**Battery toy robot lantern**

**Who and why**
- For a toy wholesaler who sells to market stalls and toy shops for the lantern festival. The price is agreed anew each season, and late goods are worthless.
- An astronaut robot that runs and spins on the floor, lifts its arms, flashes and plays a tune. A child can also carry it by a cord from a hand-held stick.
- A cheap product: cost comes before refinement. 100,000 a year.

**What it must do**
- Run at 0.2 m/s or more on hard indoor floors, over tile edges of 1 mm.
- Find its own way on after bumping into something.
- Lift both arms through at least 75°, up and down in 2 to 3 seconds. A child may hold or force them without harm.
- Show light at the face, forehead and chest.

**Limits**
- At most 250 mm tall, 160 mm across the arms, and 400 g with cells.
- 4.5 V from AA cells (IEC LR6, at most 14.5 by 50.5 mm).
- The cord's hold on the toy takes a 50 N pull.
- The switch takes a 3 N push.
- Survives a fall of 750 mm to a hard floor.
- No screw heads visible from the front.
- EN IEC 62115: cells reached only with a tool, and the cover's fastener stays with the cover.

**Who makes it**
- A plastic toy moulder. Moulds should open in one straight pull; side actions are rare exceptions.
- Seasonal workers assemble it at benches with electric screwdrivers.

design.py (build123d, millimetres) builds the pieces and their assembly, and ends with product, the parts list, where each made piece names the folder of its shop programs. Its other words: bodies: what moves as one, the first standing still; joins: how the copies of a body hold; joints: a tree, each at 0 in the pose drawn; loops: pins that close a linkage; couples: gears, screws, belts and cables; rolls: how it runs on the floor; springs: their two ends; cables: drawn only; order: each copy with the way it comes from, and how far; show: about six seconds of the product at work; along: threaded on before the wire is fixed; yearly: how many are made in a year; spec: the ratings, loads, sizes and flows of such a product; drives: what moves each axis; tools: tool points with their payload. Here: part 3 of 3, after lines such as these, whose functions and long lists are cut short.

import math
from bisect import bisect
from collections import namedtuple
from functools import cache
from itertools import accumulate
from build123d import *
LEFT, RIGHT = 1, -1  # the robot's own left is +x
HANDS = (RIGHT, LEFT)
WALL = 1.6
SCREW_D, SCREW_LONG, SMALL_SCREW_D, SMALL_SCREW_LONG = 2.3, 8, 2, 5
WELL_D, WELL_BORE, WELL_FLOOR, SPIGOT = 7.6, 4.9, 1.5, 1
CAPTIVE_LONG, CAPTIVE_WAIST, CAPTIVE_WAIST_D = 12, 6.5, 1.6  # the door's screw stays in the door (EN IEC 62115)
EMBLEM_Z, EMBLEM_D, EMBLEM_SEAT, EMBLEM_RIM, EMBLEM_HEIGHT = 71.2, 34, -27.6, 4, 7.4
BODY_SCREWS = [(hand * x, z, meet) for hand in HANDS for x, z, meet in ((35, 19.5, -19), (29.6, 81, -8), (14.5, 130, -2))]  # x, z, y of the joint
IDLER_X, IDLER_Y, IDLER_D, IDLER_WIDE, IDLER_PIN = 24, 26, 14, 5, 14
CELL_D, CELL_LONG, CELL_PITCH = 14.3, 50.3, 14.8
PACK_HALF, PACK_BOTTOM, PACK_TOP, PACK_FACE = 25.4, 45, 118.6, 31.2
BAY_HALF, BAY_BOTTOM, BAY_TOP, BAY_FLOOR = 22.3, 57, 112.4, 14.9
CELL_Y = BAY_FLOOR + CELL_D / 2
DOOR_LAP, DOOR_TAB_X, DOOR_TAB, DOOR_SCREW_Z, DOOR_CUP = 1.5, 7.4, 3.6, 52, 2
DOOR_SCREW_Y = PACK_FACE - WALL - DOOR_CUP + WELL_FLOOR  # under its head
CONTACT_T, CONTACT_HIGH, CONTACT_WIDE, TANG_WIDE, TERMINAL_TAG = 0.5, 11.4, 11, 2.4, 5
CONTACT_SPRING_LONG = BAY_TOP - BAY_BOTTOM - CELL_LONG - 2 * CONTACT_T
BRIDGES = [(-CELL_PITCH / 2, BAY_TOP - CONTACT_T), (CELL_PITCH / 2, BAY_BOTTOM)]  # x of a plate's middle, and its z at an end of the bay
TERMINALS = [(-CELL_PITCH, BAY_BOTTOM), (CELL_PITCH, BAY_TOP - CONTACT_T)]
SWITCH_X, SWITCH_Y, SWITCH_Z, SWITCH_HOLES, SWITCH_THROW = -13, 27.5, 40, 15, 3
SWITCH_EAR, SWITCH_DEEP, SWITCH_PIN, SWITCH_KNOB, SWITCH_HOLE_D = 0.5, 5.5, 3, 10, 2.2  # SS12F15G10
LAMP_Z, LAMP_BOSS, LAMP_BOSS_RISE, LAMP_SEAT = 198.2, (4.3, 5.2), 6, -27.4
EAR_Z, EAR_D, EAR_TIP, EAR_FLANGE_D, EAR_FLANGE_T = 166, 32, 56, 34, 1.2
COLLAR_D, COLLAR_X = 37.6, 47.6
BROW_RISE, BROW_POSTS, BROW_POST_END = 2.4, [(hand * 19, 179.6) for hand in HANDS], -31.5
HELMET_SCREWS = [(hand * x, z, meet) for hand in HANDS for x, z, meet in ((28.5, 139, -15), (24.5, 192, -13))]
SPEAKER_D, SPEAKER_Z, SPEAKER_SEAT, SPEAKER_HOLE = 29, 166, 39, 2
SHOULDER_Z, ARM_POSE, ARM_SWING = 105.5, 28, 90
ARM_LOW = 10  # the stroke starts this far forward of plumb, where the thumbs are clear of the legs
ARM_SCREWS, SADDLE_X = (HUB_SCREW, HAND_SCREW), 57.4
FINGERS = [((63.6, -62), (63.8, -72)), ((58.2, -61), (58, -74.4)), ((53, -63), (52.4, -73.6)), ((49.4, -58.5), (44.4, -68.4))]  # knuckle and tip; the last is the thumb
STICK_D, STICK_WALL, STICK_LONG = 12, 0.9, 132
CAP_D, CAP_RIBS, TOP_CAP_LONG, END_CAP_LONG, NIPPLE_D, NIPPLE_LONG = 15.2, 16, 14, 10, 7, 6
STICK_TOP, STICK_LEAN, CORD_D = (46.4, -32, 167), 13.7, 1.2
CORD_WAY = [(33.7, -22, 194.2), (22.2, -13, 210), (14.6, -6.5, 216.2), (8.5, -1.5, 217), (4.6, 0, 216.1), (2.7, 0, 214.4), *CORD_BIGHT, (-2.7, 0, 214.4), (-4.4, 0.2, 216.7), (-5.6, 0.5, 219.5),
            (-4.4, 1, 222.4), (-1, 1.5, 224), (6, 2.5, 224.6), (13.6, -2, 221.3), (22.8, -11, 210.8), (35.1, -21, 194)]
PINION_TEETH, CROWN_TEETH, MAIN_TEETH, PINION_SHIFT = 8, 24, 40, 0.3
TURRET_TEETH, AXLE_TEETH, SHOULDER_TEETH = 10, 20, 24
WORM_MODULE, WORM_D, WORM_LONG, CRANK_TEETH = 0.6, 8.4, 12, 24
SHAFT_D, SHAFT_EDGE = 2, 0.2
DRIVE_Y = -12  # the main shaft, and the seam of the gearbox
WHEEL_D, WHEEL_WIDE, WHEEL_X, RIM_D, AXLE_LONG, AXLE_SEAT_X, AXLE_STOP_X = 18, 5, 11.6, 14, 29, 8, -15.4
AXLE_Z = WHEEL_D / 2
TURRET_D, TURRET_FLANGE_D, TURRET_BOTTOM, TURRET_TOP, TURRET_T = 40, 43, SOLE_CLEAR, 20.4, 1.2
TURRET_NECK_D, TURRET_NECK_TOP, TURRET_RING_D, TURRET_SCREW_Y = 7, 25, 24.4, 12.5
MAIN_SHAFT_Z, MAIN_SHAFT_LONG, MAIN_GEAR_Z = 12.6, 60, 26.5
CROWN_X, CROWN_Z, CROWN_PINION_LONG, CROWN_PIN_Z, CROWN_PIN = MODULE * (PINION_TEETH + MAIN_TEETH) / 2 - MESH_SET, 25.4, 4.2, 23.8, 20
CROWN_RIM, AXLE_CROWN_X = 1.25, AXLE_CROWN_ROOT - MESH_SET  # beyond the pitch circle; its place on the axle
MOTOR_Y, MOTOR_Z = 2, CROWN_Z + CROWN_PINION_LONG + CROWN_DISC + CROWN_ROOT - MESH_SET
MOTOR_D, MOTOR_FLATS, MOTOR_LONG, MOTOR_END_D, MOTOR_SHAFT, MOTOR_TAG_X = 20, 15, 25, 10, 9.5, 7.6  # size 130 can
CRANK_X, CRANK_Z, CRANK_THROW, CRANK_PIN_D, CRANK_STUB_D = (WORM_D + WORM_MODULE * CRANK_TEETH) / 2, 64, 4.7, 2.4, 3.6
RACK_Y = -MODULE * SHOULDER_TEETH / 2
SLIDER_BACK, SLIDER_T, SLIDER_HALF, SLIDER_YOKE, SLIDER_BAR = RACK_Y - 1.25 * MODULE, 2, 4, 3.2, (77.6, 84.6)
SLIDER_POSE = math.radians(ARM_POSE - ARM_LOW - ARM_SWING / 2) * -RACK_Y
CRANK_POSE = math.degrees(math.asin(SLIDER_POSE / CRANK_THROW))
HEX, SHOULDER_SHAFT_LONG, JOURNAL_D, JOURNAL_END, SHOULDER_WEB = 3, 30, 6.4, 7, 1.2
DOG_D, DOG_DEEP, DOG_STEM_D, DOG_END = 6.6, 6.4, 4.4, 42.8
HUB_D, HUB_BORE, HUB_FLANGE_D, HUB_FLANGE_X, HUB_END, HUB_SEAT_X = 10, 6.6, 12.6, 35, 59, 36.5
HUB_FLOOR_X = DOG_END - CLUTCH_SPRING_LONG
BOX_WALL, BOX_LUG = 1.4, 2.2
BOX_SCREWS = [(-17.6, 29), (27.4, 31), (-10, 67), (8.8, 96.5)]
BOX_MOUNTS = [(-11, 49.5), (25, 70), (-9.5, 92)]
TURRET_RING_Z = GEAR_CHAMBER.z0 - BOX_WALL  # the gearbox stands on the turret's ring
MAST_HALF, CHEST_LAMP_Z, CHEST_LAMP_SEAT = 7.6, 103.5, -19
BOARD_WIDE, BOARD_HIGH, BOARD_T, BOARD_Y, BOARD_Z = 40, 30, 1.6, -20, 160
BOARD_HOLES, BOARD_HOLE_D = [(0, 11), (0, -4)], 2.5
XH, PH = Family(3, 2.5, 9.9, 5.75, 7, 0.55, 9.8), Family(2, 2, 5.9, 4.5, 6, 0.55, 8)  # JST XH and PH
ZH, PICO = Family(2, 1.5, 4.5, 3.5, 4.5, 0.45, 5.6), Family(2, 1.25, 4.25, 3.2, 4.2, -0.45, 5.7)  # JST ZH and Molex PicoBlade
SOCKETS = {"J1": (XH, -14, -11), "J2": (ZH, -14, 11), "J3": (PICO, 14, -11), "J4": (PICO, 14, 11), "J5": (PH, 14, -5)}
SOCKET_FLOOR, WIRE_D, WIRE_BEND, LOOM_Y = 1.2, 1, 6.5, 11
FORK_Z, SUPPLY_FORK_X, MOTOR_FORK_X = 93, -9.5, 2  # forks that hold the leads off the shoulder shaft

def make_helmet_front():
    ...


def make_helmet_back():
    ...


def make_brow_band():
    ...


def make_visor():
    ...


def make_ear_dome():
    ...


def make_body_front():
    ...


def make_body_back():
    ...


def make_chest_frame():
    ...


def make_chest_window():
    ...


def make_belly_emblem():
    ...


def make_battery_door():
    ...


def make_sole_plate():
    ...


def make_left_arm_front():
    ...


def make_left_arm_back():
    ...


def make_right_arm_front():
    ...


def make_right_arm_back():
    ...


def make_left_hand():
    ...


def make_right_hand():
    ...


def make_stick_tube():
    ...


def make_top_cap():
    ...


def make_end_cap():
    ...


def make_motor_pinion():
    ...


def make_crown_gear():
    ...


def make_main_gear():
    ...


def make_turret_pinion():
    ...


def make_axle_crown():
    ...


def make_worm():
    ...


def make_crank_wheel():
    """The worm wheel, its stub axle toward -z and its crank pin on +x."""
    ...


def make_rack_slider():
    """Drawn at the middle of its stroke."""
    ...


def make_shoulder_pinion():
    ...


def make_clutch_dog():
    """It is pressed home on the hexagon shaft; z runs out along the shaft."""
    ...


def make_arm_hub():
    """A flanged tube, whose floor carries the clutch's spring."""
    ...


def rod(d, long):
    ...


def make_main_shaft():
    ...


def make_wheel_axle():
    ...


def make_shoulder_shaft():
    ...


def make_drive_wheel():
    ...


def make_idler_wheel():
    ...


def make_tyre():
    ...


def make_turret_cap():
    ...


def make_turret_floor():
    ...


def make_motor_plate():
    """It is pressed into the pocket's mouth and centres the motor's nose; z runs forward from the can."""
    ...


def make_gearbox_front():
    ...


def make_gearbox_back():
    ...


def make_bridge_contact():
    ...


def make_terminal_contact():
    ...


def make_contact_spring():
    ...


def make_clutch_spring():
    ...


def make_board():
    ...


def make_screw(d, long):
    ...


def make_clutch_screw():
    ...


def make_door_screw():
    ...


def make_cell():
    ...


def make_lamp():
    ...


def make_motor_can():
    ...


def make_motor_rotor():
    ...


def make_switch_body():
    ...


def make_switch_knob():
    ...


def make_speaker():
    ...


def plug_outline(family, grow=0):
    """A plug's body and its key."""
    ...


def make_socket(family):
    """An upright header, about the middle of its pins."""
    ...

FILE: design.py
def make_plug(family):
    """A crimp housing, seated in its socket."""
    with BuildPart() as plug:
        extrude(Pos(0, 0, SOCKET_FLOOR) * plug_outline(family, 0.02), family.high + 0.1 - SOCKET_FLOOR)
        with BuildSketch(Plane.XY.offset(family.high + 0.1)):
            with Locations((0, -family.offset)):
                Rectangle(family.wide - 0.1, family.deep)
        extrude(amount=family.mated - family.high - 0.1)
    return plug.part


# ---------------------------------------------------------------- places

def facing(way, x, y, z, turn=0):
    """A piece's own z along a way, at a point."""
    return Plane((x, y, z), x_dir=(0, -1, 0) if way[0] else (1, 0, 0), z_dir=way).location * Rot(0, 0, turn)


AHEAD, BEHIND, UP, DOWN = (0, -1, 0), (0, 1, 0), (0, 0, 1), (0, 0, -1)
ARMS = Pos(0, 0, SHOULDER_Z) * Rot(-ARM_POSE, 0, 0)
STICK = Pos(STICK_TOP) * Rot(0, -STICK_LEAN, 0)
TURRET = Pos(0, DRIVE_Y, 0)
TUBE_TOP = END_CAP_LONG - 1.5 - TOP_CAP_LONG
CRANK_PIN = (CRANK_X - CRANK_THROW * math.cos(math.radians(CRANK_POSE)), SLIDER_BACK - SLIDER_T / 2, CRANK_Z + SLIDER_POSE)
SPRING_SEATS = [(-CELL_PITCH, BAY_BOTTOM + CONTACT_T), (0, BAY_TOP - CONTACT_T - CONTACT_SPRING_LONG), (CELL_PITCH, BAY_BOTTOM + CONTACT_T)]
outward = lambda hand: ARMS * facing((hand, 0, 0), 0, 0, 0)
on_board = lambda socket: facing(BEHIND, SOCKETS[socket][1], BOARD_Y + BOARD_T, BOARD_Z + SOCKETS[socket][2])

if __name__ == "__main__":
    screw, small_screw, cell, lamp = make_screw(SCREW_D, SCREW_LONG), make_screw(SMALL_SCREW_D, SMALL_SCREW_LONG), make_cell(), make_lamp()
    idler_wheel, tyre = make_idler_wheel(), make_tyre()
    ear_dome, idler_pin = make_ear_dome(), rod(SHAFT_D, IDLER_PIN)
    shoulder_shaft, dog, hub, clutch_spring, clutch_screw = make_shoulder_shaft(), make_clutch_dog(), make_arm_hub(), make_clutch_spring(), make_clutch_screw()
    bridge, terminal, contact_spring, lamp_socket, lamp_plug = make_bridge_contact(), make_terminal_contact(), make_contact_spring(), make_socket(PICO), make_plug(PICO)
    assembly = Compound(children=[
        Location() * make_body_front(),  # Body front-1
        Location() * make_body_back(),  # Body back-1
        Location() * make_chest_window(),  # Chest window-1
        Location() * make_chest_frame(),  # Chest frame-1
        facing(AHEAD, 0, EMBLEM_SEAT, EMBLEM_Z) * make_belly_emblem(),  # Belly emblem-1
        Location() * make_sole_plate(),  # Sole plate-1
        Location() * make_battery_door(),  # Battery door-1
        Location() * make_helmet_front(),  # Helmet front-1
        Location() * make_helmet_back(),  # Helmet back-1
        Location() * make_brow_band(),  # Brow band-1
        Location() * make_visor(),  # Visor-1
        *[facing((hand, 0, 0), hand * (COLLAR_X - WALL - EAR_FLANGE_T - 0.1), 0, EAR_Z) * ear_dome for hand in HANDS],  # Ear dome
        ARMS * make_right_arm_front(),  # Right arm front-1
        ARMS * make_right_arm_back(),  # Right arm back-1
        ARMS * make_right_hand(),  # Right hand-1
        ARMS * make_left_arm_front(),  # Left arm front-1
        ARMS * make_left_arm_back(),  # Left arm back-1
        ARMS * make_left_hand(),  # Left hand-1
        STICK * Pos(0, 0, -TOP_CAP_LONG) * make_top_cap(),  # Top cap-1
        STICK * Pos(0, 0, TUBE_TOP - STICK_LONG) * make_stick_tube(),  # Stick tube-1
        STICK * facing(DOWN, 0, 0, TUBE_TOP - STICK_LONG + END_CAP_LONG - 1.5) * make_end_cap(),  # End cap-1
        Location() * make_gearbox_front(),  # Gearbox front-1
        Location() * make_gearbox_back(),  # Gearbox back-1
        facing(AHEAD, CROWN_X, MOTOR_Y, MOTOR_Z) * make_motor_can(),  # Motor-1
        facing(AHEAD, CROWN_X, MOTOR_Y + MOTOR_LONG, MOTOR_Z) * make_motor_rotor(),  # Motor rotor-1
        facing(BEHIND, CROWN_X, MOTOR_Y - MOTOR_SHAFT, MOTOR_Z) * make_motor_pinion(),  # Motor pinion-1
        facing(AHEAD, CROWN_X, MOTOR_Y, MOTOR_Z) * make_motor_plate(),  # Motor plate-1
        facing(UP, CROWN_X, DRIVE_Y, CROWN_Z, 180 / PINION_TEETH) * make_crown_gear(),  # Crown gear-1
        Pos(CROWN_X, DRIVE_Y, CROWN_PIN_Z) * rod(SHAFT_D, CROWN_PIN),  # Crown pin-1
        Pos(0, DRIVE_Y, MAIN_SHAFT_Z) * make_main_shaft(),  # Main shaft-1
        Pos(0, DRIVE_Y, MAIN_GEAR_Z) * make_main_gear(),  # Main gear-1
        Pos(0, DRIVE_Y, MAIN_SHAFT_Z) * make_turret_pinion(),  # Turret pinion-1
        facing(UP, 0, DRIVE_Y, CRANK_Z, -CRANK_POSE * CRANK_TEETH) * make_worm(),  # Worm-1
        facing(BEHIND, CRANK_X, DRIVE_Y, CRANK_Z, 180 + CRANK_POSE) * make_crank_wheel(),  # Crank wheel-1
        Pos(0, 0, SLIDER_POSE) * make_rack_slider(),  # Rack slider-1
        outward(LEFT) * make_shoulder_pinion(),  # Shoulder pinion-1
        *[outward(hand) * Pos(0, 0, SHOULDER_WEB / 2) * shoulder_shaft for hand in HANDS],  # Shoulder shaft
        *[outward(hand) * dog for hand in HANDS],  # Clutch dog
        *[outward(hand) * hub for hand in HANDS],  # Arm hub
        *[outward(hand) * Pos(0, 0, HUB_FLOOR_X) * clutch_spring for hand in HANDS],  # Clutch spring
        *[outward(hand) * Pos(0, 0, DOG_END) * clutch_screw for hand in HANDS],  # Clutch screw
        TURRET * make_turret_cap(),  # Turret cap-1
        TURRET * make_turret_floor(),  # Turret floor-1
        facing((1, 0, 0), -AXLE_LONG / 2, DRIVE_Y, AXLE_Z) * make_wheel_axle(),  # Wheel axle-1
        facing((-1, 0, 0), AXLE_CROWN_X, DRIVE_Y, AXLE_Z, 180 / AXLE_TEETH) * make_axle_crown(),  # Axle crown-1
        facing((1, 0, 0), LEFT * WHEEL_X, DRIVE_Y, AXLE_Z) * make_drive_wheel(),  # Drive wheel-1
        *[facing((1, 0, 0), hand * WHEEL_X, DRIVE_Y, AXLE_Z) * tyre for hand in HANDS],  # Tyre
        *[facing((1, 0, 0), hand * IDLER_X, IDLER_Y, IDLER_D / 2) * idler_wheel for hand in HANDS],  # Idler wheel
        facing((1, 0, 0), RIGHT * WHEEL_X, DRIVE_Y, AXLE_Z) * idler_wheel,  # Idler wheel-3
        *[facing((1, 0, 0), hand * IDLER_X - IDLER_PIN / 2, IDLER_Y, IDLER_D / 2) * idler_pin for hand in HANDS],  # Idler pin
        *[Pos(x, BAY_FLOOR, z) * bridge for x, z in BRIDGES],  # Bridge contact
        *[Pos(x, BAY_FLOOR, z) * terminal for x, z in TERMINALS],  # Terminal contact
        *[Pos(x, CELL_Y, z) * contact_spring for x, z in SPRING_SEATS],  # Contact spring
        *[facing(DOWN if x == 0 else UP, x, CELL_Y, z if x == 0 else z + CONTACT_SPRING_LONG) * cell for x, z in SPRING_SEATS],  # Cell
        facing(BEHIND, SWITCH_X, SWITCH_Y, SWITCH_Z) * make_switch_body(),  # Switch-1
        facing(BEHIND, SWITCH_X - SWITCH_THROW / 2, SWITCH_Y, SWITCH_Z) * make_switch_knob(),  # Switch knob-1
        facing(AHEAD, 0, BOARD_Y + BOARD_T, BOARD_Z) * make_board(),  # Board-1
        on_board("J1") * make_socket(XH),  # Supply socket-1
        on_board("J1") * make_plug(XH),  # Supply plug-1
        on_board("J2") * make_socket(ZH),  # Speaker socket-1
        on_board("J2") * make_plug(ZH),  # Speaker plug-1
        *[on_board(name) * lamp_socket for name in ("J4", "J3")],  # Lamp socket
        *[on_board(name) * lamp_plug for name in ("J4", "J3")],  # Lamp plug
        on_board("J5") * make_socket(PH),  # Socket-1
        on_board("J5") * make_plug(PH),  # Plug-1
        facing(AHEAD, 0, SPEAKER_SEAT, SPEAKER_Z) * make_speaker(),  # Speaker-1
        facing(AHEAD, 0, LAMP_SEAT + 1, LAMP_Z) * lamp,  # Lamp-1
        facing(AHEAD, 0, CHEST_LAMP_SEAT, CHEST_LAMP_Z) * lamp,  # Lamp-2
        *[facing(BEHIND, x, meet + WELL_FLOOR, z) * screw for x, z, meet in BODY_SCREWS],  # Body screw
        *[facing(BEHIND, x, meet + WELL_FLOOR, z) * screw for x, z, meet in HELMET_SCREWS],  # Helmet screw
        *[ARMS * facing(BEHIND, hand * x, meet + WELL_FLOOR, z) * screw for hand in HANDS for x, z, meet in ARM_SCREWS],  # Arm screw
        *[facing(BEHIND, x, DRIVE_Y + BOX_LUG, z) * screw for x, z in BOX_SCREWS],  # Gearbox screw
        *[facing(BEHIND, x, DRIVE_Y, z) * screw for x, z in BOX_MOUNTS],  # Mounting screw
        *[facing(DOWN, 0, DRIVE_Y + way * TURRET_SCREW_Y, AXLE_Z - SPIGOT - WELL_FLOOR) * screw for way in (1, -1)],  # Turret screw
        *[facing(BEHIND, x, BROW_POST_END + WELL_FLOOR, z) * screw for x, z in BROW_POSTS],  # Brow screw
        facing(BEHIND, 0, EMBLEM_SEAT + WALL, EMBLEM_Z) * screw,  # Emblem screw-1
        facing(BEHIND, 0, DOOR_SCREW_Y, DOOR_SCREW_Z) * make_door_screw(),  # Door screw-1
        *[facing(AHEAD, SWITCH_X + way * SWITCH_HOLES / 2, SWITCH_Y - SWITCH_EAR, SWITCH_Z) * small_screw for way in (1, -1)],  # Switch screw
        *[facing(AHEAD, x, BOARD_Y, BOARD_Z + z) * screw for x, z in BOARD_HOLES],  # Board screw
    ])


# ---------------------------------------------------------------- product

WHITE, BLACK, BLUE, ORANGE, NATURAL = "#f6f5fa gloss plastic", "#141416 gloss plastic", "#0c3fd6 translucent plastic", "#ff5420 plastic", "#efe9d8 plastic"

ACETAL, WIRE_STEEL = "acetal (POM)", "cold-heading steel C10C"
MADE = {
    ("ABS", WHITE): ["Body front", "Body back", "Sole plate", "Battery door", "Helmet front", "Helmet back", "Right arm front", "Right arm back", "Left arm front", "Left arm back"],
    ("ABS", BLACK): ["Brow band", "Chest frame", "Gearbox front", "Gearbox back", "Motor plate"],
    (ACETAL, BLACK): ["Turret cap", "Turret floor"],
    ("PS", BLUE): ["Visor", "Chest window"],
    ("PC", BLUE): ["Ear dome", "Belly emblem", "Right hand", "Left hand"],
    ("ABS", ORANGE): ["Top cap", "Stick tube", "End cap"],
    (ACETAL, NATURAL): ["Motor pinion", "Crown gear", "Main gear", "Turret pinion", "Axle crown", "Worm", "Crank wheel", "Rack slider", "Shoulder pinion", "Clutch dog", "Arm hub"],
    ("PP", BLACK): ["Drive wheel", "Idler wheel"],
    ("TPE", "black rubber"): ["Tyre"],
    (WIRE_STEEL, "nickel"): ["Main shaft", "Wheel axle", "Shoulder shaft"],
    ("brass C260", "nickel"): ["Bridge contact", "Terminal contact"],
    ("spring steel", "nickel"): ["Contact spring"],
    ("stainless steel 304", "stainless steel"): ["Clutch spring"],
    ("FR4", "green"): ["Board"],
}
ON_BODY = {  # by the number of copies
    1: ["Body front", "Body back", "Chest window", "Chest frame", "Belly emblem", "Sole plate", "Battery door", "Helmet front", "Helmet back", "Brow band", "Visor",
        "Gearbox front", "Gearbox back", "Motor", "Motor plate", "Switch", "Board", "Speaker", "Crown pin", "Emblem screw", "Door screw",
        "Supply socket", "Supply plug", "Speaker socket", "Speaker plug", "Socket", "Plug"],
    2: ["Ear dome", "Bridge contact", "Terminal contact", "Lamp", "Lamp socket", "Lamp plug", "Idler pin", "Brow screw", "Switch screw", "Board screw"],
    3: ["Contact spring", "Cell", "Mounting screw"], 4: ["Helmet screw", "Gearbox screw"], 6: ["Body screw"],
}
CONNECTORS = {  # what is bought, and its grams
    "Supply socket": ("JST XH socket B3B-XH-A, 3 A", 0.4), "Supply plug": ("JST XH plug XHP-3, 3 A", 0.3),
    "Speaker socket": ("JST ZH socket B2B-ZR, 1 A", 0.08), "Speaker plug": ("JST ZH plug ZHR-2, 1 A", 0.05),
    "Lamp socket": ("Molex PicoBlade socket 53047-0210, 1 A", 0.06), "Lamp plug": ("Molex PicoBlade plug 51021-0200, 1 A", 0.04),
    "Socket": ("JST PH socket B2B-PH-K, 2 A", 0.15), "Plug": ("JST PH plug PHR-2, 2 A", 0.1),  # the motor's
}
PLUGGED = [("Supply plug-1", "Supply socket-1"), ("Speaker plug-1", "Speaker socket-1"), ("Lamp plug-1", "Lamp socket-1"), ("Lamp plug-2", "Lamp socket-2"), ("Plug-1", "Socket-1")]
MOTOR, SWITCH = "130 brushed DC motor 4.5 V 1.2 W, knurled shaft", "slide switch SS12F15G10, 0.5 A"
SIDES = [("right", "Right", 1, RIGHT), ("left", "Left", 2, LEFT)]
ARM_CYCLE, ARM_RANGE = 360 * CRANK_TEETH, [ARM_LOW - ARM_POSE, ARM_LOW + ARM_SWING - ARM_POSE]
CORD_END = list((STICK * Pos(0, 0, NIPPLE_LONG)).position)


def copies(name, *numbers):
    return [f"{name}-{k}" for k in numbers]


def put(names, way=None, travel=0, **more):
    return {"put": [names] if isinstance(names, str) else names, **({"from": list(way), "travel": travel} if way else {}), **more}


def group(name, *steps):
    return {"group": name, "steps": list(steps)}


def joint(name, kind, on, moves, at, axis, **more):
    return {"name": name, "type": kind, "on": on, "moves": moves, "at": list(at), "axis": list(axis), **more}


def tapping(d, pitch, start, end):
    return [{"male": True, "d": d, "pitch": -pitch, "from": [0, 0, -start], "to": [0, 0, -end]}]


def stroke(shaft, swivel, seconds):
    return {"move": {"spin": shaft, "travel": shaft - swivel}, "seconds": seconds, "steady": True}


def turned_way(place, way):
    """A way in a placed piece's own frame, as it lies in the product."""
    return list(Plane(place).from_local_coords(way) - place.position)


def cable(d, finish, start, points, end):
    """A smooth run through points on their bodies, from one way to another."""
    places = [Vector(point) for _, point in points]
    ways = [start, *(((b - a).normalized() + (c - b).normalized()).normalized() for a, b, c in zip(places, places[1:], places[2:])), end]
    return {"d": d, "finish": finish, "through": [[body, list(place), list(way)] for (body, _), place, way in zip(points, places, ways)]}


def lead(colour, start, *points, end=AHEAD):
    return cable(WIRE_D, f"{colour} plastic", start, [("body", point) for point in points], end)


def to_plug(socket, pin, way):
    """From below (1) or above (-1), round into the back of a plug; the pin is counted from the plug's middle."""
    family, x, z = SOCKETS[socket]
    x, y, z = x + pin * family.pitch, BOARD_Y + BOARD_T + family.mated, BOARD_Z + z + family.offset
    return [(x, y + WIRE_BEND * math.cos(t), z - way * WIRE_BEND * (1 - math.sin(t))) for t in map(math.radians, (0, 45, 90))]


def in_fork(x, way):
    return [(x, LOOM_Y + way * 0.55, FORK_Z + z) for z in (-12, -3, 3, 8)]


def cord():
    """Doubled: from its knot in the top cap over the helmet, through the crest's eye and under its peg, and back."""
    strand = lambda x: [("stick", (STICK * Pos(x, 0, z)).position) for z in (-3, NIPPLE_LONG)]
    points = [*strand(-CORD_D / 2), *(("body", point) for point in CORD_WAY), *strand(CORD_D / 2)[::-1]]
    return cable(CORD_D, "#c9a040 cord", turned_way(STICK, UP), points, turned_way(STICK, DOWN))


def supply_leads():
    """Plus and minus to J1; and minus through the switch to J1's third pin. They rise between the gearbox and the battery bay."""
    (minus_x, minus_z), (plus_x, plus_z) = ((x, z + CONTACT_T / 2) for x, z in TERMINALS)
    tag, pins = BAY_FLOOR - TERMINAL_TAG, SWITCH_Y - SWITCH_DEEP - SWITCH_PIN
    return [lead("red", AHEAD, (plus_x, tag, plus_z), (plus_x - 0.5, 6.4, 113.5), (12, 3.6, 118), (6, 2.6, 124), (-3, 2, 130), (-11, -1, 136.5), *to_plug("J1", 0, 1)),
            lead("black", AHEAD, (minus_x + 0.5, tag, minus_z), (minus_x + 0.5, 6.4, 58.7), (minus_x + 0.5, 5, 63), *in_fork(SUPPLY_FORK_X, -1), (-9, 9, 118), (-9.4, 5, 131), (-14.6, -0.6, 137.4), *to_plug("J1", -1, 1)),
            lead("black", AHEAD, (minus_x - 0.5, tag, minus_z), (minus_x - 0.5, 6.4, 55.8), (minus_x - 0.5, 5, 51), (-14.2, 7.5, 44), (SWITCH_X, 13.5, 40.4), (SWITCH_X, pins, SWITCH_Z), end=BEHIND),
            lead("white", AHEAD, (SWITCH_X + SWITCH_THROW, pins, SWITCH_Z), (-10, 12, 44), (-8, LOOM_Y, 60), *in_fork(SUPPLY_FORK_X, 1), (-7.5, LOOM_Y, 118), (-6.5, 6, 131), (-9.6, 0.6, 138), *to_plug("J1", 1, 1))]


def load_leads(way):
    """One lead of each pair, plus or minus: speaker, chest lamp, forehead lamp and motor. The helmet's leads have slack, to be plugged in while it is open."""
    colour, tag_x, tag_y = "red" if way > 0 else "black", CROWN_X + way * MOTOR_TAG_X, MOTOR_Y + MOTOR_LONG + 2.1
    leg, pair, pin = way * 1.25, way * 0.7, way / 2
    slack = [(way * 1.5, 26, 152), (pair - 2, 17, 144), (pair - 5, 6, 146), (pair - 8, 3, 156), (pair - 10, 12, 165), (pair - 11, 22, 174), (pair - 12, 19, 187), (pair - 13, 6, 191), (pair - 14, -3.5, 185)]
    return [lead("yellow", AHEAD, (way * 2, SPEAKER_SEAT - 3.2, SPEAKER_Z - 9.5), *slack, *to_plug("J2", pin, -1)),
            lead(colour, UP, (pair, CHEST_LAMP_SEAT + 3.8, CHEST_LAMP_Z), *((pair, -14.8, z) for z in (112, 120, 126)), (pair + 3, -14.8, 132.4 - pair),
                 (pair + 9.6, -13.8, 135.6 - pair), (pair + 13.4, -8.6, 138), *to_plug("J3", pin, 1)),
            lead(colour, BEHIND, (leg, LAMP_SEAT + 5, LAMP_Z), (leg + 1, -12, 199), (pair + 4, 2, 201), (pair + 8, 13, 196), (pair + 11, 10, 188), (pair + 13, -2.5, 184), *to_plug("J4", pin, -1)),
            lead(colour, UP, (tag_x, tag_y, MOTOR_Z + 0.9), (tag_x, tag_y + 0.7, 41.5), (CROWN_X + way * 5.4, 25.6, 44.7), (10 + way * 2.5, 13.5, 49), (6 + 2 * pair, LOOM_Y + pair, 62),
                 *in_fork(MOTOR_FORK_X, way), (6 - pair, LOOM_Y + pair / 2, 120), (8.4 - pair, 7.4, 134.5), (13 - way, -1.6, 142), *to_plug("J5", -pin, 1))]  # J5 has plus on pin 1


product = {
    "name": "Battery toy robot lantern",
    "yearly": 100000,
    "pieces": {
        **{name: {"folder": name.lower().replace(" ", "_"), "material": material, "finish": finish} for (material, finish), names in MADE.items() for name in names},
        **{f"{name} screw": {"bought": f"TAPPING {SCREW_D}x{SCREW_LONG}"} for name in ("Body", "Helmet", "Arm", "Gearbox", "Mounting", "Turret", "Brow", "Emblem", "Board")},
        "Switch screw": {"bought": f"TAPPING {SMALL_SCREW_D}x{SMALL_SCREW_LONG}"},
        "Door screw": {"bought": f"captive tapping screw {SCREW_D} x {CAPTIVE_LONG}, waisted", "finish": "nickel", "material": "steel", "grams": 0.4,
                       "threads": tapping(SCREW_D, 1, CAPTIVE_WAIST, CAPTIVE_LONG)},
        "Clutch screw": {"bought": f"washer-head tapping screw {SMALL_SCREW_D} x {SCREW_LONG}", "finish": "nickel", "material": "steel", "grams": 0.35,
                         "threads": tapping(SMALL_SCREW_D, 0.9, 0, SCREW_LONG)},
        "Crown pin": {"bought": f"ISO2338 {SHAFT_D}x{CROWN_PIN}"},
        "Idler pin": {"bought": f"ISO2338 {SHAFT_D}x{IDLER_PIN}"},
        "Cell": {"bought": "CELL AA"},
        "Lamp": {"bought": "LED 5", "finish": "clear"},
        "Motor": {"bought": MOTOR, "finish": "zinc steel", "material": "steel", "grams": 16},
        "Motor rotor": {"bought": MOTOR, "finish": "steel", "material": "steel", "grams": 0.9},
        "Switch": {"bought": SWITCH, "finish": "nickel", "material": "steel", "grams": 1},
        "Switch knob": {"bought": SWITCH, "finish": "black plastic", "material": "acetal", "grams": 0.2},
        "Speaker": {"bought": "speaker 29 mm 8 ohm 0.25 W", "finish": "zinc steel", "material": "steel", "grams": 5},
        **{name: {"bought": kind, "finish": "white plastic", "material": "PA6", "grams": grams} for name, (kind, grams) in CONNECTORS.items()},
    },
    "bodies": {
        "turret": ["Turret cap-1", "Turret floor-1", *copies("Turret screw", 1, 2)],
        "body": [f"{name}-{k + 1}" for count, names in ON_BODY.items() for name in names for k in range(count)],
        "rotor": ["Motor rotor-1", "Motor pinion-1"],
        "crown": ["Crown gear-1"],
        "main shaft": ["Main shaft-1", "Main gear-1", "Turret pinion-1", "Worm-1"],
        "axle": ["Wheel axle-1", "Axle crown-1", "Drive wheel-1", "Tyre-2"],
        "free wheel": ["Idler wheel-3", "Tyre-1"],
        "crank": ["Crank wheel-1"],
        "slider": ["Rack slider-1"],
        "shoulder shaft": ["Shoulder pinion-1", *(f"{name}-{k}" for name in ("Shoulder shaft", "Clutch dog", "Clutch spring", "Clutch screw") for k in (1, 2))],
        **{f"{side} arm": [f"Arm hub-{k}", f"{name} arm front-1", f"{name} arm back-1", f"{name} hand-1", *copies("Arm screw", 2 * k - 1, 2 * k)] for side, name, k, _ in SIDES},
        **{f"{side} idler": [f"Idler wheel-{k}"] for side, _, k, _ in SIDES},
        "knob": ["Switch knob-1"],
        "stick": ["Top cap-1", "Stick tube-1", "End cap-1"],
    },
    "joins": [
        ["Motor pinion-1", "Motor rotor-1", "press"], ["Motor plate-1", "Gearbox back-1", "press"],
        *[[name, f"Shoulder shaft-{k}", "press"] for k in (1, 2) for name in ("Shoulder pinion-1", f"Clutch dog-{k}")],
        *[[name, "Main shaft-1", "press"] for name in ("Main gear-1", "Turret pinion-1", "Worm-1")],
        *[[name, "Wheel axle-1", "press"] for name in ("Axle crown-1", "Drive wheel-1")],
        ["Tyre-1", "Idler wheel-3", "press"], ["Tyre-2", "Drive wheel-1", "press"],  # stretched on by 3 %
        ["Top cap-1", "Stick tube-1", "glue"], ["End cap-1", "Stick tube-1", "glue"],
        *[[f"{name} contact-{k}", "Body back-1", "press"] for name in ("Bridge", "Terminal") for k in (1, 2)],  # their barbs hold behind the bay's floor
        ["Contact spring-1", "Terminal contact-1", "solder"], ["Contact spring-2", "Bridge contact-1", "solder"], ["Contact spring-3", "Bridge contact-2", "solder"],
        *[[socket, "Board-1", "solder"] for _, socket in PLUGGED],
        *[[plug, socket, "press"] for plug, socket in PLUGGED],  # held by their friction latches
        ["Chest frame-1", "Body front-1", "glue"], ["Visor-1", "Helmet front-1", "glue"],
        ["Speaker-1", "Helmet back-1", "glue"], ["Lamp-1", "Helmet front-1", "glue"], ["Lamp-2", "Gearbox front-1", "glue"],
    ],
    # Bump and go. The motor turns the main shaft against the body (spin); the one driven wheel follows what the shaft turns against the
    # turret (travel), and by their difference turret and body swivel on the neck's bearing (the first loop), without end.
    # The wheel runs at 0.25 m/s. The ring's friction, 4 mN m, holds the turret against 1.5 of rolling drag; the further askew it stands, the tighter
    # the robot circles, until it spins round its idlers at about 45 rpm. At an obstacle the wheel gives 11 mN m, and the turret swivels to a free way.
    "joints": [
        joint("travel", "hinge", "turret", "main shaft", (0, DRIVE_Y, TURRET_TOP), DOWN),
        joint("spin", "hinge", "main shaft", "body", (0, DRIVE_Y, MAIN_GEAR_Z), UP),
        joint("crank", "hinge", "body", "crank", (CRANK_X, DRIVE_Y, CRANK_Z), BEHIND),
        joint("crown", "hinge", "body", "crown", (CROWN_X, DRIVE_Y, CROWN_Z), UP),
        joint("rotor", "hinge", "body", "rotor", (CROWN_X, MOTOR_Y, MOTOR_Z), BEHIND),
        joint("drive wheel", "hinge", "turret", "axle", (0, DRIVE_Y, AXLE_Z), (1, 0, 0)),
        joint("free wheel", "hinge", "turret", "free wheel", (RIGHT * WHEEL_X, DRIVE_Y, AXLE_Z), (1, 0, 0)),
        *[joint(f"{side} idler", "hinge", "body", f"{side} idler", (hand * IDLER_X, IDLER_Y, IDLER_D / 2), (1, 0, 0)) for side, _, _, hand in SIDES],
        joint("slider", "slide", "body", "slider", CRANK_PIN, UP, range=[-CRANK_THROW - SLIDER_POSE, CRANK_THROW - SLIDER_POSE]),
        joint("shoulder shaft", "hinge", "body", "shoulder shaft", (0, 0, SHOULDER_Z), (-1, 0, 0), range=ARM_RANGE),
        *[joint(f"{side} shoulder", "hinge", "body", f"{side} arm", (hand * HUB_SEAT_X, 0, SHOULDER_Z), (-1, 0, 0), range=ARM_RANGE) for side, _, _, hand in SIDES],
        joint("switch", "slide", "body", "knob", (SWITCH_X, SWITCH_Y, SWITCH_Z), (1, 0, 0), range=[0, SWITCH_THROW], holds_by=["Switch knob-1", "Switch-1"]),
        joint("stick", "ball", "body", "stick", CORD_END, turned_way(STICK, UP), slack=True),  # it hangs free on its cord
    ],
    "couples": [
        {"follows": "crank", "drive": "spin", "ratio": 1 / CRANK_TEETH, "between": ["Crank wheel-1", "Worm-1"]},
        {"follows": "crown", "drive": "spin", "ratio": MAIN_TEETH / PINION_TEETH, "between": ["Crown gear-1", "Main gear-1"]},
        {"follows": "rotor", "drive": "crown", "ratio": CROWN_TEETH / PINION_TEETH, "between": ["Motor pinion-1", "Crown gear-1"]},
        {"follows": "drive wheel", "drive": "travel", "ratio": TURRET_TEETH / AXLE_TEETH, "between": ["Axle crown-1", "Turret pinion-1"]},
        {"follows": "shoulder shaft", "drive": "slider", "ratio": math.degrees(-1 / RACK_Y), "between": ["Shoulder pinion-1", "Rack slider-1"]},
        # each hub is driven through a detent clutch; at 26 mN m, where the arm's weight asks 4, hub and arm ride out 1 mm and click over
        *[{"follows": f"{side} shoulder", "drive": "shoulder shaft", "ratio": 1, "between": [f"Arm hub-{k}", f"Clutch dog-{k}"]} for side, _, k, _ in SIDES],
    ],
    "loops": [{"between": ["turret", "body"], "at": [0, DRIVE_Y, TURRET_RING_Z], "axis": UP},
              {"between": ["slider", "crank"], "type": "slot", "at": CRANK_PIN, "axis": BEHIND, "along": [1, 0, 0]}],
    "rolls": {"along": AHEAD, "driven_by": "drive wheel",
              "wheels": [["drive wheel", "Tyre-2"], ["free wheel", "Tyre-1"], ["right idler", "Idler wheel-1"], ["left idler", "Idler wheel-2"]]},
    "springs": [
        *[{"copy": f"Clutch spring-{k}", "from": [f"{side} arm", [hand * HUB_FLOOR_X, 0, SHOULDER_Z]], "to": ["shoulder shaft", [hand * DOG_END, 0, SHOULDER_Z]]}
          for side, _, k, hand in SIDES],
        *[{"copy": f"Contact spring-{k}", "from": ["body", [x, CELL_Y, z]], "to": ["body", [x, CELL_Y, z + CONTACT_SPRING_LONG]]} for k, (x, z) in enumerate(SPRING_SEATS, 1)],
    ],
    "tools": [{"on": f"{name} hand-1", "at": list((ARMS * Pos(hand * FINGERS[1][1][0], 0, FINGERS[1][1][1])).position), "payload_kg": 0} for _, name, _, hand in SIDES],
    # The motor gives 0.6 mN m at 8000 rpm, and on the cells 2.8 mN m at stall; 15:1 at 80 %. The worm takes the arms on to 360:1, 22 strokes a minute.
    "drives": [{"joint": "spin", "by": ["Motor-1", "Motor rotor-1"], "rated": 0.007, "peak": 0.033, "speed": 3200}],
    # One rail: three AA cells, 4.5 V, at J1: 0.4 A running and 1.4 A at most, behind Q3, which guards against reversed cells, and F1 (holds 1.1 A).
    # The slide switch is the stop: it carries 1 mA, to the gate of Q4 (4 A), which makes and breaks the whole rail.
    # Motor: Q1 with its diode, at J5; it runs on 0.2 A, and F2 (holds 0.3 A, trips at 0.6) cuts off a stall of 0.7 to 1.1 A. Speaker: transistor Q2, at J2.
    # Chest and forehead lamps: the chip's flasher outputs, at J3 and J4. The visor's two LEDs stand on the board.
    "cables": [cord(), *supply_leads(), *load_leads(1), *load_leads(-1)],
    "order": [
        group("axle", put("Wheel axle-1"), put("Axle crown-1", (-1, 0, 0), 25),
              *[put(name, (hand, 0, 0), 10) for name, hand in (("Drive wheel-1", LEFT), ("Tyre-2", LEFT), ("Idler wheel-3", RIGHT), ("Tyre-1", RIGHT))]),
        group("main shaft", put("Main shaft-1"), put("Turret pinion-1", DOWN, 10), put("Turret cap-1", UP, 70), put("Main gear-1", UP, 55), put("Worm-1", UP, 20),
              put("@axle", DOWN, 15), put("Turret floor-1", DOWN, 15), put(copies("Turret screw", 1, 2), DOWN, 20)),
        group("crown", put("Crown pin-1"), put("Crown gear-1", DOWN, 20)),
        group("gear train", put("@main shaft"), put("@crown", (1, 0, 0), 20)),
        group("shoulder shaft", put("Shoulder pinion-1"),
              *[put(f"{name}-{k}", (hand, 0, 0), 30) for name in ("Shoulder shaft", "Clutch dog", "Arm hub", "Clutch spring", "Clutch screw") for _, _, k, hand in SIDES]),
        group("motor", put(["Motor-1", "Motor rotor-1"]), put("Motor pinion-1", AHEAD, 10)),
        group("gearbox back", put("Gearbox back-1"), put("@motor", AHEAD, 45), put("Motor plate-1", AHEAD, 20)),
        group("board", put("Board-1"), put([socket for _, socket in PLUGGED], BEHIND, 10)),
        group("drive", put("Gearbox front-1"), put("Crank wheel-1", BEHIND, 30), put("@gear train", BEHIND, 45), put("Rack slider-1", BEHIND, 20),
              put("@shoulder shaft", BEHIND, 20), put("@gearbox back", BEHIND, 30), put(copies("Gearbox screw", 1, 2, 3, 4), BEHIND, 45),
              put("Lamp-2", AHEAD, 15), put("@board", AHEAD, 20), put(copies("Board screw", 1, 2), AHEAD, 15)),
        *[group(f"{side} idler", put(f"Idler pin-{k}"), put(f"Idler wheel-{k}", (hand, 0, 0), 15)) for side, _, k, hand in SIDES],
        *[group(f"contact {k}", put(name), put(f"Contact spring-{k}", way, 10)) for k, name, way in ((1, "Terminal contact-1", UP), (2, "Bridge contact-1", DOWN), (3, "Bridge contact-2", UP))],
        group("back", put("Body back-1"), *[put(f"@contact {k}", BEHIND, 25) for k in (1, 2, 3)], put("Terminal contact-2", BEHIND, 25),
              put(["Switch-1", "Switch knob-1"], AHEAD, 60), put(copies("Switch screw", 1, 2), AHEAD, 55)),
        group("helmet front", put("Helmet front-1"), put("Brow band-1", AHEAD, 30), put("Visor-1", BEHIND, 50), put(copies("Brow screw", 1, 2), BEHIND, 45),
              put("Lamp-1", BEHIND, 40), put(copies("Ear dome", 1, 2), BEHIND, 25)),
        group("helmet back", put("Helmet back-1"), put("Speaker-1", AHEAD, 60)),
        group("stick", put("Stick tube-1"), put("Top cap-1", turned_way(STICK, UP), 15), put("End cap-1", turned_way(STICK, DOWN), 15)),
        put("Body front-1"), put("Chest window-1", AHEAD, 30), put("Chest frame-1", AHEAD, 35), put("Belly emblem-1", AHEAD, 30), put("Emblem screw-1", BEHIND, 40),
        put(["@drive", "Sole plate-1"], BEHIND, 60), put(copies("Mounting screw", 1, 2, 3), BEHIND, 60),
        put(["@right idler", "@left idler"], path=[[0, 0, 9], [0, 30, 0]]), put("@back", BEHIND, 65), put(copies("Body screw", 1, 2, 3, 4, 5, 6), BEHIND, 70),
        *[put(names, turned_way(ARMS, way), 30) for _, name, k, _ in SIDES
          for names, way in ((f"{name} arm front-1", AHEAD), (f"{name} hand-1", BEHIND), (f"{name} arm back-1", BEHIND), (copies("Arm screw", 2 * k - 1, 2 * k), BEHIND))],
        put(["Supply plug-1", "Plug-1", "Lamp plug-2"], BEHIND, 15), put("@helmet front", AHEAD, 60), put("Lamp plug-1", BEHIND, 15),
        put("@stick", (1, -1, 0), 40),  # its cord's loop is slipped under the peg, and laid in the open eye
        put("Speaker plug-1", BEHIND, 15), put("@helmet back", BEHIND, 60), put(copies("Helmet screw", 1, 2, 3, 4), BEHIND, 70),
        put(copies("Cell", 1, 2, 3), BEHIND, 30),
        put("Battery door-1", path=[[0, 0.2, -2.2], [0, 20, 0]], turn={"at": [0, PACK_FACE - WALL, BAY_TOP + DOOR_LAP], "axis": [1, 0, 0], "angle": 6}),
        put("Door screw-1", BEHIND, 20),
    ],
    "show": [
        {"move": {"switch": SWITCH_THROW, "stick.lean": 35}, "seconds": 0.8}, {"light": True, "seconds": 0.4},
        stroke(ARM_CYCLE / 4, 0, 1.25),
        stroke(ARM_CYCLE * 3 / 4, 360, 2.5),
        stroke(ARM_CYCLE, 360, 1.25),
    ],
    "spec": {"grams": 323, "size": [None, None, 220], "volts": 4.5, "loads": [{"joint": "switch", "newtons": 3}]},
}
